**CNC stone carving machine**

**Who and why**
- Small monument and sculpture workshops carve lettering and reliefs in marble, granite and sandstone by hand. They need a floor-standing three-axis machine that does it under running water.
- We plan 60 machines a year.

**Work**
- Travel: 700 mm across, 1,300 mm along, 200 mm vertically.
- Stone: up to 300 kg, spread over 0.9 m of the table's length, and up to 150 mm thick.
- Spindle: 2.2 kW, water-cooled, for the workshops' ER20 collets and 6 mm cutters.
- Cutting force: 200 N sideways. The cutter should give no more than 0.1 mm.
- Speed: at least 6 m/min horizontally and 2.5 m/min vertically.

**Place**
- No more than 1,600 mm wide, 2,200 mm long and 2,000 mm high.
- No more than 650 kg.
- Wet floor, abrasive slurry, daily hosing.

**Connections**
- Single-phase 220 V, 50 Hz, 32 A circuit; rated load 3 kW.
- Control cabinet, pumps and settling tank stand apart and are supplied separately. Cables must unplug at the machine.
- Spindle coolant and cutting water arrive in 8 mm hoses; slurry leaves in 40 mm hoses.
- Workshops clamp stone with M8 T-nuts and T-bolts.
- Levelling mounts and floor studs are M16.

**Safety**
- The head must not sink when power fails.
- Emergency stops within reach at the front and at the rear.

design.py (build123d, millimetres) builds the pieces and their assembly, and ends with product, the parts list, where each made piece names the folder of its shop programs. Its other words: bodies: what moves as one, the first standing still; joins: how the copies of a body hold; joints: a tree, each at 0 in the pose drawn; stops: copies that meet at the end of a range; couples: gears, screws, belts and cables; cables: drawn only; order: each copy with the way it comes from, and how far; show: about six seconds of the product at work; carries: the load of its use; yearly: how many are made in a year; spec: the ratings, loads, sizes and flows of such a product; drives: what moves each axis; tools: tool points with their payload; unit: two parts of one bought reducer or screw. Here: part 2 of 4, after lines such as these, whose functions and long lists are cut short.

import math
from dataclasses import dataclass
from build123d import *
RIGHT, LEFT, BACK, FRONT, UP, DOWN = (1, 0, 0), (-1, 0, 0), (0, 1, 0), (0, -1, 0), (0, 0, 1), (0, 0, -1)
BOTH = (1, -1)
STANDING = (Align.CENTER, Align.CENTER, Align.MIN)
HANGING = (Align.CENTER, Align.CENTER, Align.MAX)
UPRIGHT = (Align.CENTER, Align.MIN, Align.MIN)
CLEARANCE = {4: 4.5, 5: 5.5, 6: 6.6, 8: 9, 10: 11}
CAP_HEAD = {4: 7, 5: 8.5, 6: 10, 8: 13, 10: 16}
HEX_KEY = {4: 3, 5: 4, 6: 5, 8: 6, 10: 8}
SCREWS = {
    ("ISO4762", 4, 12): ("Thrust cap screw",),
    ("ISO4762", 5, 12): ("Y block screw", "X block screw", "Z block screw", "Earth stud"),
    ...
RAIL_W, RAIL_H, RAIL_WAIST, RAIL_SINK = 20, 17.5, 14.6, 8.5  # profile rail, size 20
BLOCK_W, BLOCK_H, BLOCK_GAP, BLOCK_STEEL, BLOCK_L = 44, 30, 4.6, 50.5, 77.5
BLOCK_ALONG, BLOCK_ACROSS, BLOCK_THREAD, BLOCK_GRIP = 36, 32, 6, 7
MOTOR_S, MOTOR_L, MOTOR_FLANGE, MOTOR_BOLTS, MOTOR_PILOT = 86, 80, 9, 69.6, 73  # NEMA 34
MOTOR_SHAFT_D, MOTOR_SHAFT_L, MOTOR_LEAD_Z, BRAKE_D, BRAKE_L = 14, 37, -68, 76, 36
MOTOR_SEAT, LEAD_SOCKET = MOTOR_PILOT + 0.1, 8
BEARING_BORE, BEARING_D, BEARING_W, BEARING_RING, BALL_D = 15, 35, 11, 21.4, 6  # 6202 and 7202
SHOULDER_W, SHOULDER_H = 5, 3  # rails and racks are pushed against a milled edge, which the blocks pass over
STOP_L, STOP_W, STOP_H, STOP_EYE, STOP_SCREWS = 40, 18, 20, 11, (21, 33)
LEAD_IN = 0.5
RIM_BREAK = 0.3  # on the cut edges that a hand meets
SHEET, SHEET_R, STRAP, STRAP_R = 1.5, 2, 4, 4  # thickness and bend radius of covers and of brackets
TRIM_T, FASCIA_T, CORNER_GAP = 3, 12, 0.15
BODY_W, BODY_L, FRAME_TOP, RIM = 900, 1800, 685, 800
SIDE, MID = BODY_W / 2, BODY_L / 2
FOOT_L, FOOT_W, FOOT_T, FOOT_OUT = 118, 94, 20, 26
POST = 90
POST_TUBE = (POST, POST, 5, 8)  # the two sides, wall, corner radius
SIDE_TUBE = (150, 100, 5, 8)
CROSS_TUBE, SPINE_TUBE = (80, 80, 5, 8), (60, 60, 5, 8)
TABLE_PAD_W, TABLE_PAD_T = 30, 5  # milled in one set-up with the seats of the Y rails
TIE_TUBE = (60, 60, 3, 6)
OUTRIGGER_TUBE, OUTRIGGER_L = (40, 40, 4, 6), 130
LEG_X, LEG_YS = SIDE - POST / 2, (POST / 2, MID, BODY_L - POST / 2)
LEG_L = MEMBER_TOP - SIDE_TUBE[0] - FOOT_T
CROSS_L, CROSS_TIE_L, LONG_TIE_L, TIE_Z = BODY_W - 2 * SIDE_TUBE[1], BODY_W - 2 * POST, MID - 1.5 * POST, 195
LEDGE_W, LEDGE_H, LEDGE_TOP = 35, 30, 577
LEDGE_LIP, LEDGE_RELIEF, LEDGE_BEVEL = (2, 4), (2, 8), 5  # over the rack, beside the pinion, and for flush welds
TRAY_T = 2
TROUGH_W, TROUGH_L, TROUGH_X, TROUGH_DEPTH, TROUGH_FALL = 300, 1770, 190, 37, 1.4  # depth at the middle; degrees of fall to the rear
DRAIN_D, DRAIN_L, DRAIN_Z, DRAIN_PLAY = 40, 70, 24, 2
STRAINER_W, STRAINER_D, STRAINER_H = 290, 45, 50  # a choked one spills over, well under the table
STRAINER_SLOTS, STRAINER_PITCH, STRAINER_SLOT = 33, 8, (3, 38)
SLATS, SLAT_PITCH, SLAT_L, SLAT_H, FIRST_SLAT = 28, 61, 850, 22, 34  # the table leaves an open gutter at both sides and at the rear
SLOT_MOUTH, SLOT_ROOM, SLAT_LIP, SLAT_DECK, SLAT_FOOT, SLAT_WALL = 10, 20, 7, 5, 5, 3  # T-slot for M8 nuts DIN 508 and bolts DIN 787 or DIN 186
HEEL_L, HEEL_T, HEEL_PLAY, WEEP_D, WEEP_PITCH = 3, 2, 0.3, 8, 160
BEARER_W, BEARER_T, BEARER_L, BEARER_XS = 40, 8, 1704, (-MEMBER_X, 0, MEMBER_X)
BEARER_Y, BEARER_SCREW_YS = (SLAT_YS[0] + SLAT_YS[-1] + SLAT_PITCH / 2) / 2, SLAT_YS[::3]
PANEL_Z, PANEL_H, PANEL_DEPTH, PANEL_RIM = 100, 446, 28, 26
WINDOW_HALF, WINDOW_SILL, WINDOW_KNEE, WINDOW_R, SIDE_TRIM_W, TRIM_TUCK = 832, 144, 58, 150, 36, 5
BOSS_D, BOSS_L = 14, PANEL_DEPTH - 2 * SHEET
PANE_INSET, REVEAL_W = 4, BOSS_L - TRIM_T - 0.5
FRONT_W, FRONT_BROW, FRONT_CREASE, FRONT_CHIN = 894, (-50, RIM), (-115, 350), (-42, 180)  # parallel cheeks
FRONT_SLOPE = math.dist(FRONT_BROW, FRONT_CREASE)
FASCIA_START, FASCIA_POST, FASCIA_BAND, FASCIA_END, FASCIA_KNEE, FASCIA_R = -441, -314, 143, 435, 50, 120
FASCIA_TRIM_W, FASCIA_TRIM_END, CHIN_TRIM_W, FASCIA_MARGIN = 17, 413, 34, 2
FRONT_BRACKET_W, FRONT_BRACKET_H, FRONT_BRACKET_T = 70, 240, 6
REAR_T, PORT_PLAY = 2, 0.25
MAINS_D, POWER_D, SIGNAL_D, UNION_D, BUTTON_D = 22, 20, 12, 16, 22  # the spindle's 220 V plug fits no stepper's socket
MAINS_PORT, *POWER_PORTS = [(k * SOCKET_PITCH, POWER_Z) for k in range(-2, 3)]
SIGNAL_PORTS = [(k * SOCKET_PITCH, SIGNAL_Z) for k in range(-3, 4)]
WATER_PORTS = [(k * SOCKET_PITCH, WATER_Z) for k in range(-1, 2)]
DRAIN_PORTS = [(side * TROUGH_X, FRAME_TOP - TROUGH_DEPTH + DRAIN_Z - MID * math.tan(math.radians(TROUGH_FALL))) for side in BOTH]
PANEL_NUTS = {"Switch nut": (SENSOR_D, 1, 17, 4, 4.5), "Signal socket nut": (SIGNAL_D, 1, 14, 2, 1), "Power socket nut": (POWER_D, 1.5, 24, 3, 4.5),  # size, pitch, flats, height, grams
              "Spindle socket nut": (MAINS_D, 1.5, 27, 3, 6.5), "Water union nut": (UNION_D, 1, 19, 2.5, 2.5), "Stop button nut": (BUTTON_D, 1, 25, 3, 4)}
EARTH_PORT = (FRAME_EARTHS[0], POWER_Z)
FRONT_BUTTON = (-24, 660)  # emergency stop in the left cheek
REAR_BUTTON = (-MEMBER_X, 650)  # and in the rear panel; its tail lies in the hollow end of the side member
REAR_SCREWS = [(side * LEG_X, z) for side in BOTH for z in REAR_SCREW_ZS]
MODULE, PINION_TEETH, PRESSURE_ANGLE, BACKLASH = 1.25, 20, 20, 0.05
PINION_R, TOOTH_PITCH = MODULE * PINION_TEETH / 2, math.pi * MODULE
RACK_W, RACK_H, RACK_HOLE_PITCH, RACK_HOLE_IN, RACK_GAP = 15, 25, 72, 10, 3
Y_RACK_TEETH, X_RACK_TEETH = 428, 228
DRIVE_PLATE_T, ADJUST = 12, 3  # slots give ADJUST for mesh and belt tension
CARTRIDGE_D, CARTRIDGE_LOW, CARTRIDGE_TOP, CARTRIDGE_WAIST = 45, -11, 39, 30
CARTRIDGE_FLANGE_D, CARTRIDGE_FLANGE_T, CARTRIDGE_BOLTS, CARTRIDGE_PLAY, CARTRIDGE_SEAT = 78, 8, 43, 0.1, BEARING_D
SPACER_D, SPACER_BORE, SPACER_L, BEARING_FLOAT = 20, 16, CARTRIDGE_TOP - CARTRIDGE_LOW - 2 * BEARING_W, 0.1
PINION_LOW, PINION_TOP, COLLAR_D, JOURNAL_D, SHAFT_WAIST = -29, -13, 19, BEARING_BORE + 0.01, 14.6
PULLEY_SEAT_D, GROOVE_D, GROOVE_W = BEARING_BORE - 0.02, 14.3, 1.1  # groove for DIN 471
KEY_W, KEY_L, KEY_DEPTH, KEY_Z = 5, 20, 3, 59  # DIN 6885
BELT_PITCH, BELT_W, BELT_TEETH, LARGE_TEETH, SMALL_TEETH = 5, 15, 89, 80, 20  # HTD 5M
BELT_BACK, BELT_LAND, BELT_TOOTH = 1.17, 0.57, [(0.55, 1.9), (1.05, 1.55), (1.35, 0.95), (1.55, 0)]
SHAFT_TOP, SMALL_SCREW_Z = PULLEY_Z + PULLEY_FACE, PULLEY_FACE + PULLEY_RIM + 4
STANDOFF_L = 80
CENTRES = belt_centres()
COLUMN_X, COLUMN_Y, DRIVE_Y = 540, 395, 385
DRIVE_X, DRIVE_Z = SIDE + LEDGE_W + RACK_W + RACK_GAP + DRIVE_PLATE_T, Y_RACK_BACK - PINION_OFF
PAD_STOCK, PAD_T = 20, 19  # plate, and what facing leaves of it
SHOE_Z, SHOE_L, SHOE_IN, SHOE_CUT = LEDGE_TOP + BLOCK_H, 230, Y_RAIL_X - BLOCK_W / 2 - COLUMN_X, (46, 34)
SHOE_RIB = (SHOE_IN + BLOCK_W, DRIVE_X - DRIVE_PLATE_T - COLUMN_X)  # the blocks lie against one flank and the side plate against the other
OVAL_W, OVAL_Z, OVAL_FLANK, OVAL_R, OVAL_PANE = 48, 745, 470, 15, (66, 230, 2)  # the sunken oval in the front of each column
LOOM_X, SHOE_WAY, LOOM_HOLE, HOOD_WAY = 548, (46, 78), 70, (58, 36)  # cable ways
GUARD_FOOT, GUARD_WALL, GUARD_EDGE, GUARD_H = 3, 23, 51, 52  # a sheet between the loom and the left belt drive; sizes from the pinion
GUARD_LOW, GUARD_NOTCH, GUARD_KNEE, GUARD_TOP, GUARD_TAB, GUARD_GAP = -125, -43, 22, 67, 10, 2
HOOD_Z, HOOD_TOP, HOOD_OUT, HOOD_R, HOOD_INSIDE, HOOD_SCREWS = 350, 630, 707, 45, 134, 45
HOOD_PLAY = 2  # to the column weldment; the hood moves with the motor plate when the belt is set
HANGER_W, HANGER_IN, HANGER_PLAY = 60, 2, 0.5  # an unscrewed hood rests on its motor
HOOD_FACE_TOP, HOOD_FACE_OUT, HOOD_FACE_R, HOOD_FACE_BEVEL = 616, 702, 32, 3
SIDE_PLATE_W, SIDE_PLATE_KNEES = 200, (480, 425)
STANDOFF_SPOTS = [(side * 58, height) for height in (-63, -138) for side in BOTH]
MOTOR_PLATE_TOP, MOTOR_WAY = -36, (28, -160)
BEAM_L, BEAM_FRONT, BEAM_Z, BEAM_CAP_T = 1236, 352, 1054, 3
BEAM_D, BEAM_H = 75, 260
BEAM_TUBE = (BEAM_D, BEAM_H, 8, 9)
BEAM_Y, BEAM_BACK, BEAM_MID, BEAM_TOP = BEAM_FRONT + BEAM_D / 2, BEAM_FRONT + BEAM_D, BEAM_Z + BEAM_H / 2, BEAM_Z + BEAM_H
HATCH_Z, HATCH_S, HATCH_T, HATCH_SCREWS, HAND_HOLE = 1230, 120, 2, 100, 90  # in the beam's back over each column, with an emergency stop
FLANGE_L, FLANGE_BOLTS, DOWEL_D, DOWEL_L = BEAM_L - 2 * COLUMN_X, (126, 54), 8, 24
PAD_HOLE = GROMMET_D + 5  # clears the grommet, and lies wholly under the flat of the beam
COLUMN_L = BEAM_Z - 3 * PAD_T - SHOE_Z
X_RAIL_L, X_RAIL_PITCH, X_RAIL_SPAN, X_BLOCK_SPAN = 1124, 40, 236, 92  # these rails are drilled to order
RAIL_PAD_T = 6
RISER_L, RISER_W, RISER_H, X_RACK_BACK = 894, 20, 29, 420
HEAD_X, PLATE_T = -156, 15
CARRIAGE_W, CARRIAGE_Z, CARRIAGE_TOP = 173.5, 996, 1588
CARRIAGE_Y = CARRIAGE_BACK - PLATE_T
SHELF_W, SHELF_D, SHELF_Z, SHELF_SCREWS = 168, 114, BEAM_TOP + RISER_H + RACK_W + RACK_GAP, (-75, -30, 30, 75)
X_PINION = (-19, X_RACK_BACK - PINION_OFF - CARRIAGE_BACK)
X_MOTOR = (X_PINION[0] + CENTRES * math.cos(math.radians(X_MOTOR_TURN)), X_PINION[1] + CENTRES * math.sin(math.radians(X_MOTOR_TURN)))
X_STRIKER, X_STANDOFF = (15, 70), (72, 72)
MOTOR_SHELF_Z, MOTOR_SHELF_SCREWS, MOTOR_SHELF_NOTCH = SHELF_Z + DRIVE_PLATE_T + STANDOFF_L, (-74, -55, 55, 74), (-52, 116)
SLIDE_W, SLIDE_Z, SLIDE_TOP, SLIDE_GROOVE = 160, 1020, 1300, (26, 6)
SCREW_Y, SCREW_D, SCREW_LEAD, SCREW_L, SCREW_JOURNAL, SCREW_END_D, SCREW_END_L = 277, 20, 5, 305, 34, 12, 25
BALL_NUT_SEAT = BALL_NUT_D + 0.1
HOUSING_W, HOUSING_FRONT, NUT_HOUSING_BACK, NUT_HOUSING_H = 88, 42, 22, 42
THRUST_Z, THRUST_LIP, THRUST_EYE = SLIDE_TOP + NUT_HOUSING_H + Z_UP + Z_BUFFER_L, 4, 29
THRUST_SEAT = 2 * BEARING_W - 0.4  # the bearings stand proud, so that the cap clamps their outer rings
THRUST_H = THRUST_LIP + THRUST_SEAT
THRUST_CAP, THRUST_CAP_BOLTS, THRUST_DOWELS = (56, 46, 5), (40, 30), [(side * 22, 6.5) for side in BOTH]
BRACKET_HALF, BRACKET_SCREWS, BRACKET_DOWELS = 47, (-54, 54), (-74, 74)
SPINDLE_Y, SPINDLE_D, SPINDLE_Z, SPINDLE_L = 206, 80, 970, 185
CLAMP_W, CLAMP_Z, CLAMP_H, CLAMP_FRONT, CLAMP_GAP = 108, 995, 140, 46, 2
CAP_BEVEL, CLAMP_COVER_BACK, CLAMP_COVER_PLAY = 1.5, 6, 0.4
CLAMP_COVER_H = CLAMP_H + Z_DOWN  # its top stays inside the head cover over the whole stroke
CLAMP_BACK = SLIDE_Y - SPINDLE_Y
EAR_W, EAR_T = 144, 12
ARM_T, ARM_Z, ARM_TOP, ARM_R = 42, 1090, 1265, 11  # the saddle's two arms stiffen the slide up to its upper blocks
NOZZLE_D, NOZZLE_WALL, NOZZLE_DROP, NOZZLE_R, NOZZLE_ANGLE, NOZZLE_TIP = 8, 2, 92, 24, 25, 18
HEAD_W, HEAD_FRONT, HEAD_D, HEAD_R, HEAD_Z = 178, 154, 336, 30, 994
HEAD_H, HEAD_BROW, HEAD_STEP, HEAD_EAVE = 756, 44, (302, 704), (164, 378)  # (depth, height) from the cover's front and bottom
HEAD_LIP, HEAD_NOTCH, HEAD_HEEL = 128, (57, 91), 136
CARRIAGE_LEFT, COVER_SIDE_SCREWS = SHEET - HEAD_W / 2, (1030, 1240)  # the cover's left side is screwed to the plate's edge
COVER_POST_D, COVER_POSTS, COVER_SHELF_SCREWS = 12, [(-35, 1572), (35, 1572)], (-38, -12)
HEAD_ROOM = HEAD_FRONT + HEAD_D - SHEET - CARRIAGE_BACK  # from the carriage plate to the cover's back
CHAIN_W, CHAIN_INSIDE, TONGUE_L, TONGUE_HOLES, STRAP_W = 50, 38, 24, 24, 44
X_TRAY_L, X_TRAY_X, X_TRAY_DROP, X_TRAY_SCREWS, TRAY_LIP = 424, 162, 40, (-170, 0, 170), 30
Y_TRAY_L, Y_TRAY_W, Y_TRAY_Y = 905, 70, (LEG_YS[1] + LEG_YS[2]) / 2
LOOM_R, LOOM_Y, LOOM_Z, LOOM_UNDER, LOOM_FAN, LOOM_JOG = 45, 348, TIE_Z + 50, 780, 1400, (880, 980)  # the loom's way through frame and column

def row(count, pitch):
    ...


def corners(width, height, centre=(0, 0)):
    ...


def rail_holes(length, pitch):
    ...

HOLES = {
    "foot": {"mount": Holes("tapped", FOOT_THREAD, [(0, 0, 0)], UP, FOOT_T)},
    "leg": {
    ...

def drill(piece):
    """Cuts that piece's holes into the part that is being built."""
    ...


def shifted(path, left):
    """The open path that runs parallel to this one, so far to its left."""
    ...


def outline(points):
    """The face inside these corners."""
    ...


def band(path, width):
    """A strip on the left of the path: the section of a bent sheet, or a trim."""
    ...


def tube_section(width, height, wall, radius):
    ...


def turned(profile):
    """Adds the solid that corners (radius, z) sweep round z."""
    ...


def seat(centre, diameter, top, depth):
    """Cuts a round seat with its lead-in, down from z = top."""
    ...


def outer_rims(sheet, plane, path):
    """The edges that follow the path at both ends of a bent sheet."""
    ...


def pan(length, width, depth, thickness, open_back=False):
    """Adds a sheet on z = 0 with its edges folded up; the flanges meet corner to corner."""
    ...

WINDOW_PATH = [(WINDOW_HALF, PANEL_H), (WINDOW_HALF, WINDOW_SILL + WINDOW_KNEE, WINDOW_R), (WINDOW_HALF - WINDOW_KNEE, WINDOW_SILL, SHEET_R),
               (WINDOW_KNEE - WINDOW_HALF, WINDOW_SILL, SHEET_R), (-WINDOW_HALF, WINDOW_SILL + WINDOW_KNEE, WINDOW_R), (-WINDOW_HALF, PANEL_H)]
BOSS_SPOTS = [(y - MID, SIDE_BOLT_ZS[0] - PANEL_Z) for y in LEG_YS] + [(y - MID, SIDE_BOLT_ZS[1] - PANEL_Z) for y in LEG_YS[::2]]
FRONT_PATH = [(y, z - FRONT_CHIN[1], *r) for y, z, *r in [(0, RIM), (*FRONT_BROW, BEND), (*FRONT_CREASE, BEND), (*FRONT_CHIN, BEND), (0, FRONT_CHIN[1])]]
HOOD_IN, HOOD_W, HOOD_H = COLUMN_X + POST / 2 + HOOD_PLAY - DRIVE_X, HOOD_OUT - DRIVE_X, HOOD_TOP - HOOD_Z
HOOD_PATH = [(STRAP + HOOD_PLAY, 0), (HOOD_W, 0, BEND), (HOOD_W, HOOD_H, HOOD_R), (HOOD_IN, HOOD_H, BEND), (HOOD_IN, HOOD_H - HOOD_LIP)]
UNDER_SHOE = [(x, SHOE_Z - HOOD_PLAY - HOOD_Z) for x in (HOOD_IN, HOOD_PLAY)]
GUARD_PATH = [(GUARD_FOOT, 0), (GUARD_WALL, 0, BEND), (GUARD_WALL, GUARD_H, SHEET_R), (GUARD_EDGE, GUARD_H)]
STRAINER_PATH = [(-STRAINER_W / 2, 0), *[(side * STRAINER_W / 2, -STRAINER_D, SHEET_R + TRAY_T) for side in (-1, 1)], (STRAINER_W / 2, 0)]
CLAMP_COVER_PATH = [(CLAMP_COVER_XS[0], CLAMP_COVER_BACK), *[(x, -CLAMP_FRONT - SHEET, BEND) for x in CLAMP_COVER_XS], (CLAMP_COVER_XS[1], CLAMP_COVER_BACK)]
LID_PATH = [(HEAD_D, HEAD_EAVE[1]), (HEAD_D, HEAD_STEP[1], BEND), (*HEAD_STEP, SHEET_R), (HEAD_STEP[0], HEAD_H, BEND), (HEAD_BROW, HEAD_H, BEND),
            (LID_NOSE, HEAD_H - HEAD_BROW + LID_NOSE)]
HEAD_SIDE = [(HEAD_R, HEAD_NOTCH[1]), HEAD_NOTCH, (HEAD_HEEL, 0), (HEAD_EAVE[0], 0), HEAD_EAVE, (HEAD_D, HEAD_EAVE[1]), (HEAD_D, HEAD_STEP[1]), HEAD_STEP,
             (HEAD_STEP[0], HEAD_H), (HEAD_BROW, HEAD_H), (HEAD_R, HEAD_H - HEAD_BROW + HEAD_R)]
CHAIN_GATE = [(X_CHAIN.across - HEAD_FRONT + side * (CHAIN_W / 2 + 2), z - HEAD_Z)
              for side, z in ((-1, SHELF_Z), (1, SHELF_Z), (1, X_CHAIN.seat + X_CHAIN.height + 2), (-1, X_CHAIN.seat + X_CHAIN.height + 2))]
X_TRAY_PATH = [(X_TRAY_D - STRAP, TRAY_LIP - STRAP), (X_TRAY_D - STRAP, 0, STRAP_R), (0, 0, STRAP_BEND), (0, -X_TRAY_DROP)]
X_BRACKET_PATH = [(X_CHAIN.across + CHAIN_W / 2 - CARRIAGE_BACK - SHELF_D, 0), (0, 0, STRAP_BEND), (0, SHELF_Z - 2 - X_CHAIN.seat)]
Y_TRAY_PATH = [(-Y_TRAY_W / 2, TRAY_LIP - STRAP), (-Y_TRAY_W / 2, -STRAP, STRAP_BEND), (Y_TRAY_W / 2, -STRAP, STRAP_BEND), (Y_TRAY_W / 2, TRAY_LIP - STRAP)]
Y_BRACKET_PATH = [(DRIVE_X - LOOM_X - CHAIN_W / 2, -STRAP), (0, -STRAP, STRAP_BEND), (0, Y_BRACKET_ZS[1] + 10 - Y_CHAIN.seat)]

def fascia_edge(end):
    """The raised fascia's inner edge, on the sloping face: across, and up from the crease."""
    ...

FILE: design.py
def head_corner_edges(angle):
    """The heights of the head cover's lower and upper edge, so far round a front corner."""
    share = 1 - math.cos(math.radians(angle))
    return HEAD_LIP + (HEAD_NOTCH[1] - HEAD_LIP) * share, HEAD_H - HEAD_BROW + HEAD_R * share


# ================================================================ frame (MIG welded), tray (TIG welded) and table
def foot_outline():
    with BuildSketch() as face:
        RectangleRounded(FOOT_L, FOOT_W, 2)
    return face.sketch


def make_foot():
    with BuildPart() as foot:
        extrude(foot_outline(), FOOT_T)
        drill("foot")
    return foot.part


def make_leg():
    with BuildPart() as leg:
        extrude(tube_section(*POST_TUBE), LEG_L)
        drill("leg")
    return leg.part


def make_side_member():
    with BuildPart() as member:
        extrude(Plane.ZX * tube_section(*SIDE_TUBE), MID, both=True)
        chamfer(member.edges().filter_by(Plane.XZ), RIM_BREAK)
        drill("side_member")
    return member.part


def make_cross_member():
    with BuildPart() as member:
        extrude(Plane.YZ * tube_section(*CROSS_TUBE), CROSS_L / 2, both=True)
        drill("cross_member")
    return member.part


def make_spine():
    """Lies on the cross members, under the middle of the table."""
    with BuildPart() as spine:
        extrude(Plane.ZX * tube_section(*SPINE_TUBE), MID, both=True)
        drill("spine")
    return spine.part


def make_table_pad():
    with BuildPart() as pad:
        Box(TABLE_PAD_W, TROUGH_L, TABLE_PAD_T, align=STANDING)
        drill("table_pad")
    return pad.part


def make_cross_tie():
    with BuildPart() as tie:
        extrude(Plane.YZ * tube_section(*TIE_TUBE), CROSS_TIE_L / 2, both=True)
    return tie.part


def make_long_tie():
    with BuildPart() as tie:
        extrude(Plane.ZX * tube_section(*TIE_TUBE), LONG_TIE_L / 2, both=True)
    return tie.part


def make_outrigger():
    with BuildPart() as outrigger:
        extrude(Plane.YZ * tube_section(*OUTRIGGER_TUBE), OUTRIGGER_L / 2, both=True)
        drill("outrigger")
    return outrigger.part


def make_ledge():
    """Carries a Y rail on top, against a shoulder, and a rack on its outer face, under a lip."""
    shoulder, lip, relief = LEDGE_W - RAIL_W, LEDGE_W + LEDGE_LIP[0], LEDGE_W - LEDGE_RELIEF[0]
    section = [(0, LEDGE_BEVEL - LEDGE_H), (LEDGE_BEVEL, -LEDGE_H), (relief, -LEDGE_H), (relief, LEDGE_RELIEF[1] - LEDGE_H), (LEDGE_W, LEDGE_RELIEF[1] - LEDGE_H),
               (LEDGE_W, -LEDGE_LIP[1]), (lip, -LEDGE_LIP[1]), (lip, -RIM_BREAK), (lip - RIM_BREAK, 0), (shoulder, 0), (shoulder, SHOULDER_H),
               (LEDGE_BEVEL, SHOULDER_H), (0, SHOULDER_H - LEDGE_BEVEL)]
    with BuildPart() as ledge:
        extrude(Plane.XZ * outline(section), MID, both=True)
        drill("ledge")
    return ledge.part


def tray_openings():
    with BuildSketch() as openings:
        with Locations(*[(x, y) for x in BEARER_XS for y in BEARER_SCREW_YS]):
            Circle(CLEARANCE[6] / 2)  # a size over its screw, for the welded tray's tolerance
        with GridLocations(2 * TROUGH_X, 0, 2, 1):
            RectangleRounded(TROUGH_W - 3 * TRAY_T, TROUGH_L - 3 * TRAY_T, SHEET_R)
    return openings.sketch


def make_tray():
    with BuildPart() as tray:
        pan(BODY_W, BODY_L, RIM - FRAME_TOP, TRAY_T)
        extrude(tray_openings(), TRAY_T, mode=Mode.SUBTRACT)
        chamfer(tray.edges().group_by(Axis.Z)[-1].filter_by(lambda edge: edge.length > SIDE), RIM_BREAK)
    return tray.part


def make_trough():
    """Hangs under an opening of the tray; its rim is cut on the slant, so that its floor falls to the rear."""
    with BuildPart() as trough:
        pan(TROUGH_W, TROUGH_L, 2 * TROUGH_DEPTH, TRAY_T)
        split(bisect_by=Plane(Pos(Z=TROUGH_DEPTH) * Rot(X=TROUGH_FALL)), keep=Keep.BOTTOM)
        drill("trough")
    return trough.part


def strainer_slots():
    with BuildSketch() as gaps:
        with Locations(*[(x, -STRAINER_H / 2) for x in row(STRAINER_SLOTS, STRAINER_PITCH)]):
            Rectangle(*STRAINER_SLOT, align=(Align.CENTER, Align.MIN))
    return gaps.sketch


def make_strainer():
    """A comb that stands in the rear gutter before the drain, and lifts out."""
    with BuildPart() as strainer:
        extrude(band(STRAINER_PATH, TRAY_T), STRAINER_H / 2, both=True)
        extrude(Plane.XZ * strainer_slots(), STRAINER_D, mode=Mode.SUBTRACT)
    return strainer.part


def make_drain_stub():
    with BuildPart() as stub:
        Cylinder(DRAIN_D / 2, DRAIN_L, align=HANGING)  # takes a 40 mm hose
        Hole(DRAIN_D / 2 - TRAY_T)
    return stub.part


def make_bearer():
    """Pins the tray to the frame and carries the slats."""
    with BuildPart() as bearer:  # it and its screws' heads are bedded in sealant, which is left undrawn
        Box(BEARER_W, BEARER_L, BEARER_T, align=STANDING)
        drill("bearer")
    return bearer.part


def slat_section():
    """Outline and two voids. Neighbours form a T-slot; its floor is one slat's foot, which is screwed down and bears on the next one's heel."""
    top, web, lip = (SLAT_PITCH - SLOT_MOUTH) / 2, (SLAT_PITCH - SLOT_ROOM) / 2, SLAT_H - SLAT_LIP
    toe, rebate = web + SLOT_ROOM - HEEL_PLAY, web + SLOT_ROOM - HEEL_L - HEEL_PLAY
    outer = [(-web - HEEL_L, 0), (rebate, 0), (rebate, HEEL_T), (toe, HEEL_T), (toe, SLAT_FOOT), (web, SLAT_FOOT), (web, lip), (top, lip), (top, SLAT_H),
             (-top, SLAT_H), (-top, lip), (-web, lip), (-web, HEEL_T), (-web - HEEL_L, HEEL_T)]
    near, far, roof = SLAT_WALL / 2, web - SLAT_WALL, SLAT_H - SLAT_DECK
    return outer, [[(side * near, SLAT_WALL), (side * far, SLAT_WALL), (side * far, roof), (side * near, roof)] for side in BOTH]


def make_slat():
    outer, voids = slat_section()
    with BuildPart() as slat:
        with BuildSketch(Plane.YZ):
            add(outline(outer))
            add([outline(void) for void in voids], mode=Mode.SUBTRACT)
        extrude(amount=SLAT_L / 2, both=True)
        drill("slat")
    return slat.part


# ================================================================ cladding
def make_side_panel():
    with BuildPart() as panel:
        pan(BODY_L, PANEL_H, PANEL_RIM, SHEET, open_back=True)
        extrude(Pos(0, -PANEL_H / 2) * outline(WINDOW_PATH), SHEET, mode=Mode.SUBTRACT)
        chamfer(outer_rims(panel, Plane((0, -PANEL_H / 2)), WINDOW_PATH).group_by(Axis.Z)[0], RIM_BREAK)
        chamfer(panel.edges().group_by(Axis.Z)[-1].sort_by(Axis.Y)[0], RIM_BREAK)
    return panel.part


def make_window_reveal():
    with BuildPart() as reveal:
        extrude(band(WINDOW_PATH, SHEET), REVEAL_W / 2, both=True)
    return reveal.part


def make_panel_boss():
    with BuildPart() as boss:
        Cylinder(BOSS_D / 2, BOSS_L, align=STANDING)
        chamfer(boss.edges().sort_by(Axis.Z)[-1], LEAD_IN)
        drill("panel_boss")
    return boss.part


def side_pane_outline():
    with BuildSketch() as face:
        with Locations((0, (PANEL_H + PANE_INSET) / 2)):
            RectangleRounded(BODY_L - 2 * PANE_INSET, PANEL_H - PANE_INSET, 2)
        with Locations(*BOSS_SPOTS):
            Circle(CLEARANCE[6] / 2, mode=Mode.SUBTRACT)
    return face.sketch


def make_side_pane():
    with BuildPart() as pane:
        extrude(side_pane_outline(), SHEET)
        chamfer(pane.faces().sort_by(Axis.Z)[-1].outer_wire().edges(), RIM_BREAK)
    return pane.part


def make_side_trim():
    """The step between the reveal and the sunken pane."""
    with BuildPart() as trim:
        extrude(outline(shifted(WINDOW_PATH, TRIM_TUCK) + shifted(WINDOW_PATH, -SIDE_TRIM_W)[::-1]), TRIM_T)
    return trim.part


def make_front_panel():
    with BuildPart() as panel:
        extrude(Plane.YZ * band(FRONT_PATH, SHEET), FRONT_W / 2, both=True)
        chin = panel.edges().filter_by(Axis.X).group_by(Axis.Y)[-1].sort_by(Axis.Z)[:2]
        chamfer(outer_rims(panel, Plane.YZ, FRONT_PATH) + chin, RIM_BREAK)
    return panel.part


def make_front_cheek():
    with BuildPart() as cheek:
        extrude(outline(shifted(FRONT_PATH, SHEET)), SHEET)
    return cheek.part


def make_button_cheek():
    with BuildPart() as cheek:
        add(make_front_cheek())
        with Locations((FRONT_BUTTON[0], FRONT_BUTTON[1] - FRONT_CHIN[1])):
            Hole(BUTTON_D / 2 + PORT_PLAY)
    return cheek.part


def make_front_bracket():
    with BuildPart() as bracket:
        with Locations((FRONT_W / 2 - SHEET - LEG_X, 0)):
            Box(FRONT_BRACKET_W, FRONT_BRACKET_H, FRONT_BRACKET_T, align=(Align.MAX, Align.CENTER, Align.MIN))
        drill("front_bracket")
    return bracket.part


def make_front_fascia():
    """A raised guard plate on the sloping face."""
    with BuildPart() as fascia:
        rim = [(FASCIA_END, FASCIA_MARGIN), (FASCIA_START, FASCIA_MARGIN), (FASCIA_START, FRONT_SLOPE - FASCIA_MARGIN)]
        extrude(outline(fascia_edge(FASCIA_END) + rim), FASCIA_T)
    return fascia.part


def make_fascia_trim():
    """The lower step beside the fascia."""
    with BuildPart() as trim:
        extrude(band(shifted(fascia_edge(FASCIA_TRIM_END), 0.3), FASCIA_TRIM_W), TRIM_T)
    return trim.part


def make_chin_trim():
    """A rubbing strip under the crease."""
    with BuildPart() as trim:
        Box(FRONT_W, CHIN_TRIM_W, TRIM_T, align=(Align.CENTER, Align.MAX, Align.MIN))
    return trim.part


def rear_panel_outline():
    ports = [(MAINS_D, [MAINS_PORT]), (POWER_D, POWER_PORTS), (SIGNAL_D, SIGNAL_PORTS), (UNION_D, WATER_PORTS), (DRAIN_D + 2 * DRAIN_PLAY, DRAIN_PORTS),
             (BUTTON_D, [REAR_BUTTON]), (5, [EARTH_PORT] + REAR_SCREWS)]
    with BuildSketch() as face:
        RectangleRounded(FRONT_W, FRAME_TOP - PANEL_Z, 3, align=(Align.CENTER, Align.MIN))
        for size, spots in ports:
            with Locations(*[(x, z - PANEL_Z) for x, z in spots]):
                Circle(size / 2 + PORT_PLAY, mode=Mode.SUBTRACT)
    return face.sketch


def make_rear_panel():
    with BuildPart() as panel:
        extrude(rear_panel_outline(), REAR_T)
        chamfer(panel.faces().sort_by(Axis.Z)[0].outer_wire().edges(), RIM_BREAK)
        chamfer(panel.faces().sort_by(Axis.Z)[-1].outer_wire().edges(), RIM_BREAK)
    return panel.part


# ================================================================ racks, stops and chain supports
def rack(piece, teeth):
    """Along x, its back on y = 0 and its teeth toward -y; each end lies in the middle of a gap."""
    slope, end = math.tan(math.radians(PRESSURE_ANGLE)), teeth * TOOTH_PITCH / 2
    tip, foot, root = TOOTH_PITCH / 4 - MODULE * slope, TOOTH_PITCH / 4 + 1.25 * MODULE * slope, 2.25 * MODULE - RACK_H
    flanks = [(x + u, y) for x in row(teeth, TOOTH_PITCH) for u, y in ((-foot, root), (-tip, -RACK_H), (tip, -RACK_H), (foot, root))]
    with BuildPart() as bar:
        with BuildSketch():
            Polygon((-end, 0), (-end, root), *flanks, (end, root), (end, 0), align=None)
        extrude(amount=RACK_W)
        drill(piece)
    return bar.part


def make_y_rack():
    return rack("y_rack", Y_RACK_TEETH)


def make_x_rack():
    return rack("x_rack", X_RACK_TEETH)


def make_stop_block():
    """Holds a buffer, and is the target of a home switch."""
    with BuildPart() as block:
        Box(STOP_L, STOP_W, STOP_H, align=(Align.MAX, Align.CENTER, Align.MIN))
        drill("stop_block")
    return block.part


def strap(piece, plane, path, length):
    with BuildPart() as bent:
        extrude(plane * band(path, STRAP), length / 2, both=True)
        drill(piece)
    return bent.part


def chain_tray(piece, plane, path, length):
    with BuildPart() as tray:
        add(strap(piece, plane, path, length))
        ends = tray.edges().filter_by(plane).filter_by(lambda edge: abs(plane.to_local_coords(edge @ 0.5).Z) > length / 2 - 1 and edge.length > STRAP + 1)
        lips = [edge for end in (path[0], path[-1]) for edge in tray.edges().filter_by(Axis(plane.origin, plane.z_dir)).sort_by_distance(plane.from_local_coords(end))[:2]]
        chamfer(ends + lips, RIM_BREAK)
    return tray.part


def make_x_chain_tray():
    return chain_tray("x_chain_tray", Plane.YZ, X_TRAY_PATH, X_TRAY_L)


def make_x_chain_bracket():
    return strap("x_chain_bracket", Plane.YZ, X_BRACKET_PATH, STRAP_W)


def make_y_chain_tray():
    return chain_tray("y_chain_tray", Plane.XZ, Y_TRAY_PATH, Y_TRAY_L)


def make_y_chain_bracket():
    return strap("y_chain_bracket", Plane.XZ, Y_BRACKET_PATH, STRAP_W)


# ================================================================ gantry: two column weldments and the beam weldment
def shoe_outline():
    half, out = SHOE_L / 2, POST / 2
    edge = [(out, half - SHOE_CUT[1], 5), (out - SHOE_CUT[0], half, 5), (SHOE_IN, half, 2)]
    with BuildSketch() as face:
        add(outline([(x, end * y, r) for end in BOTH for x, y, r in edge[::end]]))
        with Locations((LOOM_X - COLUMN_X, 0)):
            RectangleRounded(*SHOE_WAY, 6, mode=Mode.SUBTRACT)
    return face.sketch


def make_shoe():
    with BuildPart() as shoe:
        extrude(shoe_outline(), PAD_T)
        with Locations((sum(SHOE_RIB) / 2, 0)):
            Box(SHOE_RIB[1] - SHOE_RIB[0], SHOE_L, SHOULDER_H, align=HANGING)
        drill("shoe")
    return shoe.part


def side_plate_outline(stock=0):
    """About the pinion's axis."""
    edge = [(HOOD_INSIDE / 2, HOOD_Z), (HOOD_INSIDE / 2, SIDE_PLATE_KNEES[1], 10), (SIDE_PLATE_W / 2, SIDE_PLATE_KNEES[0], 10), (SIDE_PLATE_W / 2, SHOE_Z + stock)]
    return outline([(side * x, z - DRIVE_Z, *r) for side in BOTH for x, z, *r in edge[::side]])


def slots(spots, width, turn):
    """Adjusting slots."""
    with BuildSketch() as faces:
        with Locations(*spots):
            SlotCenterToCenter(ADJUST, width, rotation=turn)
    return faces.sketch


def make_side_plate():
    with BuildPart() as plate:
        extrude(side_plate_outline(), -DRIVE_PLATE_T)
        extrude(slots([(0, 0)], CARTRIDGE_D, 90), -DRIVE_PLATE_T, mode=Mode.SUBTRACT)
        drill("side_plate")
    return plate.part


def guard_tab():
    """The guard's flange runs on above its wall, where the loom swings over the pulley's hub."""
    root, free = GUARD_WALL + SHEET_R, GUARD_KNEE + 2 * GUARD_GAP
    return outline([(root, GUARD_KNEE), (GUARD_EDGE, GUARD_KNEE), (GUARD_EDGE, GUARD_TOP, 5), (GUARD_TAB, GUARD_TOP, 5), (GUARD_TAB, free, 5), (root, free)])


def make_loom_guard():
    with BuildPart() as guard:
        extrude(Plane.XZ.offset(-GUARD_KNEE) * band(GUARD_PATH, SHEET), GUARD_KNEE - GUARD_LOW)
        with Locations((0, GUARD_NOTCH)):  # room for the cartridge
            Box(2 * GUARD_EDGE, GUARD_KNEE - GUARD_NOTCH, CARTRIDGE_TOP + GUARD_GAP, align=UPRIGHT, mode=Mode.SUBTRACT)
        extrude(Plane.XY.offset(GUARD_H) * guard_tab(), SHEET)
        drill("loom_guard")
    return guard.part


def column_oval():
    with BuildSketch(Plane((0, -POST / 2, OVAL_Z - SHOE_Z - PAD_T), x_dir=RIGHT, z_dir=FRONT)) as oval:
        for side, mode in zip(BOTH, (Mode.ADD, Mode.INTERSECT)):
            with Locations(Pos(side * (OVAL_FLANK - OVAL_W / 2), 0) * Rot(Z=90 - side * 90)):
                Circle(OVAL_FLANK, mode=mode)
        fillet(oval.vertices(), OVAL_R)
    return oval.sketch


def make_column():
    with BuildPart() as column:
        extrude(tube_section(*POST_TUBE), COLUMN_L)
        extrude(column_oval(), -POST_TUBE[2], mode=Mode.SUBTRACT)
    return column.part


def make_column_pane():
    """Closes the oval from inside, and keeps the splash out."""
    with BuildPart() as pane:
        with BuildSketch():
            RectangleRounded(*OVAL_PANE[:2], 5)
        extrude(amount=OVAL_PANE[2])
    return pane.part


def flange_outline(hole=LOOM_HOLE, y=0):
    with BuildSketch() as face:
        RectangleRounded(FLANGE_L, POST, 2)
        with Locations((0, y)):
            Circle(hole / 2, mode=Mode.SUBTRACT)
    return face.sketch


def beam_pad_outline():
    return flange_outline(PAD_HOLE, BEAM_Y - COLUMN_Y)


def make_column_flange():
    with BuildPart() as flange:
        extrude(flange_outline(), PAD_T)
        drill("column_flange")
    return flange.part


def make_beam_pad():
    with BuildPart() as pad:
        extrude(beam_pad_outline(), PAD_T)
        drill("beam_pad")
    return pad.part


def make_beam():
    with BuildPart() as beam:
        extrude(Plane.YZ * tube_section(*BEAM_TUBE), BEAM_L / 2 - BEAM_CAP_T, both=True)
        drill("beam")
    return beam.part


def make_beam_cap():
    with BuildPart() as cap:
        with BuildSketch():
            RectangleRounded(BEAM_D, BEAM_H, BEAM_TUBE[3])
        extrude(amount=BEAM_CAP_T)
    return cap.part


def make_hatch():
    with BuildPart() as hatch:
        with BuildSketch():
            RectangleRounded(HATCH_S, HATCH_S, 10)
            Circle(BUTTON_D / 2 + PORT_PLAY, mode=Mode.SUBTRACT)
            with GridLocations(HATCH_SCREWS, HATCH_SCREWS, 2, 2):
                Circle(CLEARANCE[5] / 2, mode=Mode.SUBTRACT)
        extrude(amount=HATCH_T)
    return hatch.part


def seat_bar(piece, length, width, height):
    """A seat along x with its shoulder on +y."""
    with BuildPart() as bar:
        Box(length, width, height, align=STANDING)
        with Locations((0, width / 2)):
            Box(length, SHOULDER_W, height + SHOULDER_H, align=UPRIGHT)
        chamfer(bar.edges().group_by(Axis.Z)[-1].sort_by(Axis.Y)[-1], RIM_BREAK)
        drill(piece)
    return bar.part


def make_rail_pad():
    return seat_bar("rail_pad", X_RAIL_L, RAIL_W, RAIL_PAD_T)


def make_rack_riser():
    return seat_bar("rack_riser", RISER_L, RISER_W, RISER_H)


# ================================================================ rack drive
def cartridge_profile():
    """Outside and inside, each from the pinion's end to the pulley's: (radius, z)."""
    body, flange, bore, waist = (CARTRIDGE_D - CARTRIDGE_PLAY) / 2, CARTRIDGE_FLANGE_D / 2, CARTRIDGE_SEAT / 2, CARTRIDGE_WAIST / 2
    low, top, c, far = CARTRIDGE_LOW, CARTRIDGE_TOP, LEAD_IN, CARTRIDGE_TOP - BEARING_W - BEARING_FLOAT
    outside = [(body - c, low), (body, low + c), (body, 0), (flange, 0), (flange, CARTRIDGE_FLANGE_T), (body, CARTRIDGE_FLANGE_T), (body, top - c), (body - c, top)]
    inside = [(bore + c, low), (bore, low + c), (bore, low + BEARING_W), (waist, low + BEARING_W),
              (waist, far), (bore, far), (bore, top - c), (bore + c, top)]
    return outside, inside


def cartridge_slots():
    return slots(corners(CARTRIDGE_BOLTS, CARTRIDGE_BOLTS), CLEARANCE[6], 90)


def make_bearing_cartridge():
    outside, inside = cartridge_profile()
    with BuildPart() as cartridge:
        turned(outside + inside[::-1])  # seats 35 H7 for two 6202, whose outer rings slide in
        extrude(cartridge_slots(), CARTRIDGE_FLANGE_T, mode=Mode.SUBTRACT)
    return cartridge.part


def pinion_section():
    """Involute teeth, one of them on +x."""
    alpha = math.radians(PRESSURE_ANGLE)
    base, root, tip = PINION_R * math.cos(alpha), PINION_R - 1.25 * MODULE, PINION_R + MODULE

    def flank(radius, side, tooth):
        roll = math.acos(min(base / radius, 1))
        half = (TOOTH_PITCH / 2 - BACKLASH) / (2 * PINION_R) + math.tan(alpha) - alpha - math.tan(roll) + roll
        angle = math.tau * tooth / PINION_TEETH + side * half
        return radius * math.cos(angle), radius * math.sin(angle)

    with BuildSketch() as section:
        with BuildLine():
            for k in range(PINION_TEETH):
                for side in BOTH:
                    Line(flank(root, side, k), flank(base, side, k))
                    ThreePointArc(flank(base, side, k), flank(PINION_R, side, k), flank(tip, side, k))
                Line(flank(tip, -1, k), flank(tip, 1, k))
                Line(flank(root, 1, k), flank(root, -1, k + 1))
        make_face()
    return section.sketch


def shaft_profile():
    """From the pinion's back to the pulley's end: (radius, z)."""
    journal, waist, end, near, far = JOURNAL_D / 2, SHAFT_WAIST / 2, PULLEY_SEAT_D / 2, CARTRIDGE_LOW + BEARING_W, CARTRIDGE_TOP - BEARING_W
    return [(COLLAR_D / 2, PINION_TOP), (COLLAR_D / 2, CARTRIDGE_LOW), (journal, CARTRIDGE_LOW), (journal, near), (waist, near + 1), (waist, far - 1), (journal, far),
            (journal, CARTRIDGE_TOP), (end, CARTRIDGE_TOP + GROOVE_W), (end, SHAFT_TOP - LEAD_IN), (end - LEAD_IN, SHAFT_TOP)]


def keyway():
    """Its floor, facing +x."""
    with BuildSketch(Plane((BEARING_BORE / 2 - KEY_DEPTH, 0, KEY_Z), x_dir=UP, z_dir=RIGHT)) as floor:
        SlotOverall(KEY_L, KEY_W)
    return floor.sketch


def make_pinion_shaft():
    with BuildPart() as shaft:
        turned([(0, PINION_TOP), *shaft_profile(), (0, SHAFT_TOP)])
        extrude(Plane.XY.offset(PINION_LOW) * pinion_section(), PINION_TOP - PINION_LOW, dir=UP)
        with BuildSketch(Plane.XY.offset(CARTRIDGE_TOP)):
            Circle(COLLAR_D / 2)
            Circle(GROOVE_D / 2, mode=Mode.SUBTRACT)
        extrude(amount=GROOVE_W, mode=Mode.SUBTRACT)
        extrude(keyway(), KEY_W, mode=Mode.SUBTRACT)
    return shaft.part


def make_bearing_spacer():
    """Stops the second bearing's inner ring, so that no pressing force crosses the balls."""
    return make_ring(SPACER_BORE, SPACER_D, SPACER_L)


def make_y_motor_plate():
    with BuildPart() as plate:
        with Locations((0, MOTOR_PLATE_TOP)):
            Box(HOOD_INSIDE - 1, DRIVE_Z + MOTOR_PLATE_TOP - HOOD_Z - SHEET, DRIVE_PLATE_T, align=(Align.CENTER, Align.MAX, Align.MIN))
        seat((0, -CENTRES), MOTOR_SEAT, DRIVE_PLATE_T, DRIVE_PLATE_T)  # NEMA 34 pilot
        extrude(slots(STANDOFF_SPOTS, CLEARANCE[6], 90), DRIVE_PLATE_T, mode=Mode.SUBTRACT)
        drill("y_motor_plate")
    return plate.part


def hood_way(wider=0):
    """The notch in the left hood's floor by which the loom comes up."""
    with BuildSketch() as notch:
        with Locations((0, DRIVE_Y - LOOM_Y)):
            RectangleRounded(2 * (HOOD_WAY[0] + wider), HOOD_WAY[1] + 2 * wider, 6 + wider)
    return notch.sketch


def hood_shell(piece, *notches):
    with BuildPart() as hood:
        extrude(Plane.XZ * band(HOOD_PATH, SHEET), HOOD_INSIDE / 2 + SHEET, both=True)
        chamfer(outer_rims(hood, Plane.XZ, HOOD_PATH), RIM_BREAK)
        for notch in notches:
            extrude(notch, SHEET, mode=Mode.SUBTRACT)
        drill(piece)
    return hood.part


def make_right_hood():
    return hood_shell("right_hood")


def make_left_hood():
    return hood_shell("left_hood", hood_way())


def make_hood_wall():
    with BuildPart() as wall:
        extrude(outline([(HOOD_PLAY, SHEET), *shifted(HOOD_PATH, SHEET)[1:], HOOD_PATH[-1], *UNDER_SHOE]), SHEET)
    return wall.part


def make_hood_hanger():
    with BuildPart() as hanger:
        Box(HANGER_W, HOOD_INSIDE, SHEET, align=(Align.MIN, Align.CENTER, Align.MIN))
    return hanger.part


def hood_face_outline():
    out, top = HOOD_FACE_OUT - DRIVE_X, HOOD_FACE_TOP - HOOD_Z
    return outline([(HOOD_PLAY, 0), (out, 0), (out, top, HOOD_FACE_R), (HOOD_IN, top), (*UNDER_SHOE[0], 3), UNDER_SHOE[1]])


def make_hood_face():
    """The raised plate on each end of a hood."""
    with BuildPart() as face:
        extrude(hood_face_outline(), FASCIA_T)
        chamfer(face.edges().filter_by(Plane.XY), HOOD_FACE_BEVEL)
    return face.part


# ================================================================ X carriage and Z slide
def carriage_slots():
    """The motor shelf slides in these to tighten the X belt."""
    return Plane.XZ * slots([(x, MOTOR_SHELF_Z + DRIVE_PLATE_T / 2 - CARRIAGE_Z) for x in MOTOR_SHELF_SCREWS], CLEARANCE[6], 0)

def make_carriage_plate():
    with BuildPart() as plate:
        with Locations((CARRIAGE_LEFT + CARRIAGE_W / 2, 0)):
            Box(CARRIAGE_W, PLATE_T, CARRIAGE_TOP - CARRIAGE_Z, align=UPRIGHT)
        extrude(carriage_slots(), -PLATE_T, mode=Mode.SUBTRACT)
        drill("carriage_plate")
    return plate.part


def make_drive_shelf():
    with BuildPart() as shelf:
        Box(SHELF_W, SHELF_D, DRIVE_PLATE_T, align=UPRIGHT)
        extrude(slots([X_PINION], CARTRIDGE_D, 90), DRIVE_PLATE_T, mode=Mode.SUBTRACT)
        drill("drive_shelf")
    return shelf.part


def motor_shelf_outline():
    """The loom climbs through the notch in its rear left corner."""
    half, (x, y) = SHELF_W / 2, MOTOR_SHELF_NOTCH
    return outline([(-half, 0), (half, 0), (half, HEAD_ROOM), (x, HEAD_ROOM), (x, y, 10), (-half, y)])


def make_motor_shelf():
    with BuildPart() as shelf:
        extrude(motor_shelf_outline(), DRIVE_PLATE_T)
        seat(X_MOTOR, MOTOR_SEAT, DRIVE_PLATE_T, DRIVE_PLATE_T)  # NEMA 34 pilot
        extrude(slots([X_STANDOFF], CLEARANCE[6], 0), DRIVE_PLATE_T, mode=Mode.SUBTRACT)
        drill("motor_shelf")
    return shelf.part


def make_thrust_housing():
    with BuildPart() as housing:
        with Locations((0, -HOUSING_FRONT)):
            Box(HOUSING_W, HOUSING_FRONT + CARRIAGE_Y - SCREW_Y, THRUST_H, align=UPRIGHT)
        Hole(THRUST_EYE / 2)
        seat((0, 0), BEARING_D, THRUST_H, THRUST_SEAT)  # 35 H7 for a pair of 7202
        drill("thrust_housing")
    return housing.part


def make_thrust_cap():
    with BuildPart() as cap:
        with BuildSketch():
            RectangleRounded(*THRUST_CAP[:2], 4)
            Circle(THRUST_EYE / 2, mode=Mode.SUBTRACT)
        extrude(amount=THRUST_CAP[2])
        drill("thrust_cap")
    return cap.part


def make_z_motor_bracket():
    with BuildPart() as bracket:
        Box(SHELF_W, 2 * BRACKET_HALF, PLATE_T, align=STANDING)
        seat((0, 0), MOTOR_SEAT, PLATE_T, PLATE_T)  # NEMA 34 pilot
        drill("z_motor_bracket")
    return bracket.part


def make_z_slide():
    with BuildPart() as slide:
        Box(SLIDE_W, PLATE_T, SLIDE_TOP - SLIDE_Z, align=UPRIGHT)
        with Locations((0, PLATE_T - SLIDE_GROOVE[1])):  # room for the ball screw
            Box(*SLIDE_GROOVE, SLIDE_TOP - SLIDE_Z, align=UPRIGHT, mode=Mode.SUBTRACT)
        drill("z_slide")
    return slide.part


def make_nut_housing():
    with BuildPart() as housing:
        with Locations((0, -HOUSING_FRONT)):
            Box(HOUSING_W, HOUSING_FRONT + NUT_HOUSING_BACK, NUT_HOUSING_H, align=UPRIGHT)
        seat((0, 0), BALL_NUT_SEAT, NUT_HOUSING_H, NUT_HOUSING_H)  # flanged ball nut 20 x 5
        drill("nut_housing")
    return housing.part


def saddle_fork():
    """The saddle's body and arms, seen from the front."""
    inner, outer, low, top = CLAMP_W / 2, EAR_W / 2, ARM_Z - CLAMP_Z, ARM_TOP - CLAMP_Z
    half = [(inner, 0), (inner, low, ARM_R), (outer, low), (outer, top), (inner, top), (inner, CLAMP_H, ARM_R)]
    return outline(half + [(-x, *rest) for x, *rest in half[::-1]])


def make_spindle_saddle():
    with BuildPart() as saddle:
        with Locations((0, CLAMP_GAP / 2)):
            Box(CLAMP_W, CLAMP_BACK - CLAMP_GAP / 2, CLAMP_H, align=UPRIGHT)
        with Locations((0, CLAMP_BACK - EAR_T)):
            Box(EAR_W, EAR_T, CLAMP_H, align=UPRIGHT)
        extrude(Plane.XZ.offset(-CLAMP_BACK) * saddle_fork(), ARM_T)
        Hole(SPINDLE_D / 2)  # 80 mm spindle body
        drill("spindle_saddle")
    return saddle.part


def make_spindle_cap():
    with BuildPart() as cap:
        with Locations((0, -CLAMP_FRONT)):
            Box(CLAMP_W, CLAMP_FRONT - CLAMP_GAP / 2, CLAMP_H, align=UPRIGHT)
        chamfer(cap.faces().sort_by(Axis.Y)[0].edges(), CAP_BEVEL)
        Hole(SPINDLE_D / 2)  # 80 mm spindle body
        drill("spindle_cap")
    return cap.part


def make_clamp_cover():
    """Keeps the slurry off the pinch screws and the spindle's plug, and fingers from under the head cover's lip."""
    with BuildPart() as cover:
        extrude(band(CLAMP_COVER_PATH, SHEET), CLAMP_COVER_H / 2, both=True)
        drill("clamp_cover")
    return cover.part


def make_nozzle():
    """Hangs behind the spindle and aims the cutting water at the cutter's tip."""
    with BuildPart() as nozzle:
        with BuildLine(Plane.XZ):
            drop = Line((0, 0), (0, -NOZZLE_DROP))
            knee = CenterArc((NOZZLE_R, -NOZZLE_DROP), NOZZLE_R, 180, NOZZLE_ANGLE)
            PolarLine(knee @ 1, NOZZLE_TIP, NOZZLE_ANGLE - 90)
        with BuildSketch():
            Circle(NOZZLE_D / 2)
            Circle(NOZZLE_D / 2 - NOZZLE_WALL, mode=Mode.SUBTRACT)
        sweep()
    return nozzle.part


def head_side(side):
    """A side of the head cover. Its edge is broken all round outside, and inside as far as the lid leaves it free."""
    with BuildPart() as wall:
        extrude(Plane.YZ.offset(side * HEAD_W / 2) * outline(HEAD_SIDE), -side * SHEET)
        inner, outer = wall.edges().filter_by(Plane.YZ).filter_by_position(Axis.Y, HEAD_R + 1, HEAD_D + 1).group_by(Axis((0, 0, 0), (side, 0, 0)))
        chamfer(outer + inner.filter_by_position(Axis.Z, -1, HEAD_EAVE[1] + 1), RIM_BREAK)
    return wall.part


def make_head_cover():
    flat = HEAD_W / 2 - HEAD_R
    with BuildPart() as cover:
        with Locations((0, 0, HEAD_LIP)):
            Box(2 * flat, SHEET, HEAD_H - HEAD_BROW - HEAD_LIP, align=UPRIGHT)
        chamfer(cover.edges().filter_by(Axis.X).group_by(Axis.Z)[0], RIM_BREAK)
        for side in BOTH:
            sections = []
            for angle in range(0, 91, 10):
                low, high = head_corner_edges(angle)
                out = Vector(FRONT).rotate(Axis.Z, side * angle)
                radial = Plane((side * flat, HEAD_R, 0), x_dir=out, z_dir=out.cross(Vector(UP)))
                sections.append(radial * outline([(HEAD_R - SHEET, low), (HEAD_R, low), (HEAD_R, high), (HEAD_R - SHEET, high)]))
            loft(sections)
            add(head_side(side))
        extrude(Plane.YZ.offset(HEAD_W / 2) * outline(CHAIN_GATE), -SHEET, mode=Mode.SUBTRACT)
        drill("head_cover")
    return cover.part


def lid_nose_offcuts():
    """What the lid's brow loses to the cover's round corners: x across, y up the slope from its edge."""
    radius = HEAD_R - SHEET
    with BuildSketch() as offcuts:
        for side in BOTH:
            with Locations((side * (HEAD_W / 2 - SHEET - radius / 2), 0)):
                Rectangle(radius, radius * math.sqrt(2), align=(Align.CENTER, Align.MIN))
            with Locations((side * (HEAD_W / 2 - HEAD_R), radius * math.sqrt(2))):
                Ellipse(radius, radius * math.sqrt(2), mode=Mode.SUBTRACT)
    return offcuts.sketch


def make_head_lid():
    with BuildPart() as lid:
        extrude(Plane.YZ * band(LID_PATH, SHEET), HEAD_W / 2 - SHEET, both=True)
        chamfer(lid.edges().filter_by(Axis.X).group_by(Axis.Z)[0], RIM_BREAK)
        extrude(Plane((0, *LID_PATH[-1]), x_dir=RIGHT, z_dir=(0, -1, 1)) * lid_nose_offcuts(), 2 * SHEET, both=True, mode=Mode.SUBTRACT)
        drill("head_lid")
        shelf_spots = [(x, z) for x, _, z in HOLES["head_lid"]["shelf"].spots]  # slotted, since the motor shelf moves when the X belt is set
        extrude(Plane.XZ.offset(-HEAD_D) * slots(shelf_spots, CLEARANCE[5], 0), SHEET, mode=Mode.SUBTRACT)
    return lid.part


def make_cover_post():
    with BuildPart() as post:
        Cylinder(COVER_POST_D / 2, HEAD_ROOM, align=STANDING)
        chamfer(post.edges().filter_by(GeomType.CIRCLE), LEAD_IN)
        drill("cover_post")
    return post.part


# ================================================================ bought: fasteners
def hexagon(flats, low, height, mode=Mode.ADD):
    with BuildSketch(Plane.XY.offset(low)) as section:
        RegularPolygon(flats / 2, 6, major_radius=False)
    extrude(section.sketch, height, mode=mode)


def shank(size, length):
    return [(0, -length), (size / 2 - 0.5, -length), (size / 2, 0.5 - length)]


def make_cap_screw(size, length):
    head = CAP_HEAD[size] / 2
    with BuildPart() as screw:
        turned(shank(size, length) + [(size / 2, 0), (head, 0), (head, 0.9 * size), (head - 0.1 * size, size), (0, size)])
        hexagon(HEX_KEY[size], 0.45 * size, size, Mode.SUBTRACT)
    return screw.part


def make_button_screw(size, length):
    with BuildPart() as screw:
        turned(shank(size, length) + [(size * r, size * z) for r, z in ((0.5, 0), (0.95, 0), (0.95, 0.08), (0.86, 0.22), (0.38, 0.55), (0, 0.55))])
        hexagon(0.6 * size, 0.15 * size, size, Mode.SUBTRACT)
    return screw.part


def make_countersunk_screw(size, length):
    with BuildPart() as screw:
        turned(shank(size, length) + [(size / 2, -0.62 * size), (1.12 * size, 0), (0, 0)])
        hexagon(0.65 * size, -0.44 * size, size, Mode.SUBTRACT)
    return screw.part


def make_set_screw(size, length):
    with BuildPart() as screw:
        turned(shank(size, length) + [(size / 2, 0), (0, 0)])
        hexagon(size / 2, -size / 2, size, Mode.SUBTRACT)
    return screw.part


def screw_for(piece):
    makers = {"ISO4762": make_cap_screw, "ISO7380": make_button_screw, "ISO10642": make_countersunk_screw, "ISO4026": make_set_screw}
    return next(makers[kind](size, length) for (kind, size, length), pieces in SCREWS.items() if piece in pieces)


def make_nut(size, flats, height):
    with BuildPart() as nut:
        hexagon(flats, 0, height)
        Hole(size / 2)
    return nut.part


def panel_nut_for(piece):
    size, _, flats, height, _ = PANEL_NUTS[piece]
    return make_nut(size, flats, height)


def make_ring(bore, outside, height):
    with BuildPart() as ring:
        Cylinder(outside / 2, height, align=STANDING)
        Hole(bore / 2)
    return ring.part


def make_ball_bearing(inner):
    """One ring of a deep groove bearing."""
    with BuildPart() as ring:
        add(make_ring(BEARING_BORE, BEARING_RING, BEARING_W) if inner else make_ring(BEARING_RING + 0.1, BEARING_D, BEARING_W))
        with Locations((0, 0, BEARING_W / 2)):  # the row of balls is a bead on the inner ring
            Torus((BEARING_BORE + BEARING_D) / 4, BALL_D / 2 - 0.1 * inner, mode=Mode.ADD if inner else Mode.SUBTRACT)
    return ring.part


def make_dowel(size, length):
    with BuildPart() as dowel:
        Cylinder(size / 2, length, align=STANDING)
        chamfer(dowel.edges().filter_by(GeomType.CIRCLE), size / 10)
    return dowel.part


def make_standoff():
    with BuildPart() as standoff:
        hexagon(10, 0, STANDOFF_L)
        turned(shank(6, 10) + [(3, 0), (0, 0)])
        with Locations((0, 0, STANDOFF_L)):
            Hole(3, 14)
    return standoff.part


def make_key():
    with BuildPart() as key:
        extrude(keyway(), KEY_W)
    return key.part


def make_circlip():
    with BuildPart() as clip:
        with BuildSketch():
            Circle(GROOVE_D / 2 + 2.2)
            with Locations((9, 2.4), (9, -2.4)):
                Circle(1.8)
                Circle(0.85, mode=Mode.SUBTRACT)
            Circle(GROOVE_D / 2, mode=Mode.SUBTRACT)
            Rectangle(GROOVE_D, 1, align=(Align.MIN, Align.CENTER), mode=Mode.SUBTRACT)
        extrude(amount=1)
    return clip.part


# ================================================================ bought: guides and drive parts
def rail_section(play=0):
    w, n, h = RAIL_W / 2 + play, RAIL_WAIST / 2 + play, RAIL_H
    half = [(w, 0), (w, 0.45 * h), (n, 0.58 * h), (n, 0.68 * h), (w, 0.8 * h), (w, 0.95 * h + play), (w - 0.05 * h, h + play)]
    return Plane.YZ * outline([(side * y, z) for side in BOTH for y, z in half[::side]])


def make_rail(length, pitch):
    with BuildPart() as rail:
        extrude(rail_section(), length / 2, both=True)
        with Locations(*rail_holes(length, pitch).spots):
            CounterBoreHole(3, 4.75, RAIL_SINK, RAIL_H)
    return rail.part


def make_block():
    with BuildPart() as block:
        with Locations((0, 0, BLOCK_H)):
            Box(BLOCK_STEEL, BLOCK_W, BLOCK_H - BLOCK_GAP, align=HANGING)
            with GridLocations(BLOCK_ALONG, BLOCK_ACROSS, 2, 2):
                Hole(2.5, BLOCK_THREAD)
        extrude(rail_section(0.05), BLOCK_L, both=True, mode=Mode.SUBTRACT)
    return block.part


def make_block_ends():
    """A block's two ball returns with their wipers and grease nipples."""
    with BuildPart() as ends:
        with Locations((0, 0, BLOCK_GAP)):
            Box(BLOCK_L, BLOCK_W - 1, BLOCK_H - BLOCK_GAP - 1, align=STANDING)
        with Locations((0, 0, BLOCK_H - 7)):
            Cylinder(3, BLOCK_L + 10, rotation=(0, 90, 0))
        Box(BLOCK_STEEL, BLOCK_W, BLOCK_H, align=STANDING, mode=Mode.SUBTRACT)
        extrude(rail_section(0.15), BLOCK_L, both=True, mode=Mode.SUBTRACT)
    return ends.part


def make_motor(brake=False):
    """The flange's face lies on z = 0; the cable's socket faces -y."""
    with BuildPart() as motor:
        Box(MOTOR_S, MOTOR_S, MOTOR_L, align=HANGING)
        chamfer(motor.edges().filter_by(Axis.Z), 6)
        with BuildSketch(Plane.XY.offset(-MOTOR_FLANGE)):  # room for the screws' heads
            with GridLocations(MOTOR_S, MOTOR_S, 2, 2):
                RectangleRounded(30, 30, 7)
        extrude(amount=-MOTOR_L, mode=Mode.SUBTRACT)
        Cylinder(MOTOR_PILOT / 2, 2, align=STANDING)
        Hole(MOTOR_SHAFT_D / 2 + 0.05, MOTOR_L - 10)
        with GridLocations(MOTOR_BOLTS, MOTOR_BOLTS, 2, 2):
            Hole(3.25, MOTOR_FLANGE)
        with Locations(Plane((0, -MOTOR_S / 2, MOTOR_LEAD_Z), z_dir=FRONT)):
            Cylinder(7, LEAD_SOCKET, align=STANDING)
        if brake:
            with Locations((0, 0, -MOTOR_L)):
                Cylinder(BRAKE_D / 2, BRAKE_L, align=HANGING)
            with Locations(Plane((0, 0, -MOTOR_L - BRAKE_L / 2), z_dir=FRONT)):
                Cylinder(5, MOTOR_S / 2 + LEAD_SOCKET, align=STANDING)
    return motor.part


def make_motor_shaft():
    with BuildPart() as shaft:
        with Locations((0, 0, MOTOR_SHAFT_L)):
            Cylinder(MOTOR_SHAFT_D / 2, MOTOR_SHAFT_L + MOTOR_L - 10.1, align=HANGING)
        chamfer(shaft.edges().sort_by(Axis.Z)[-1], 0.8)
        with Locations((MOTOR_SHAFT_D / 2 - KEY_DEPTH, 0, MOTOR_SHAFT_L)):
            Box(KEY_W, KEY_W, 28, align=(Align.MIN, Align.CENTER, Align.MAX), mode=Mode.SUBTRACT)
    return shaft.part


def pulley_section(teeth, first_groove):
    radius = teeth * BELT_PITCH / math.tau - BELT_LAND
    groove = outline([(0.3, 1.65), (-1.2, 1.5), (-2.15, 0.8), (-2.15, -0.8), (-1.2, -1.5), (0.3, -1.65)])
    with BuildSketch() as section:
        Circle(radius)
        with PolarLocations(radius, teeth, first_groove):
            add(groove, mode=Mode.SUBTRACT)
    return section.sketch
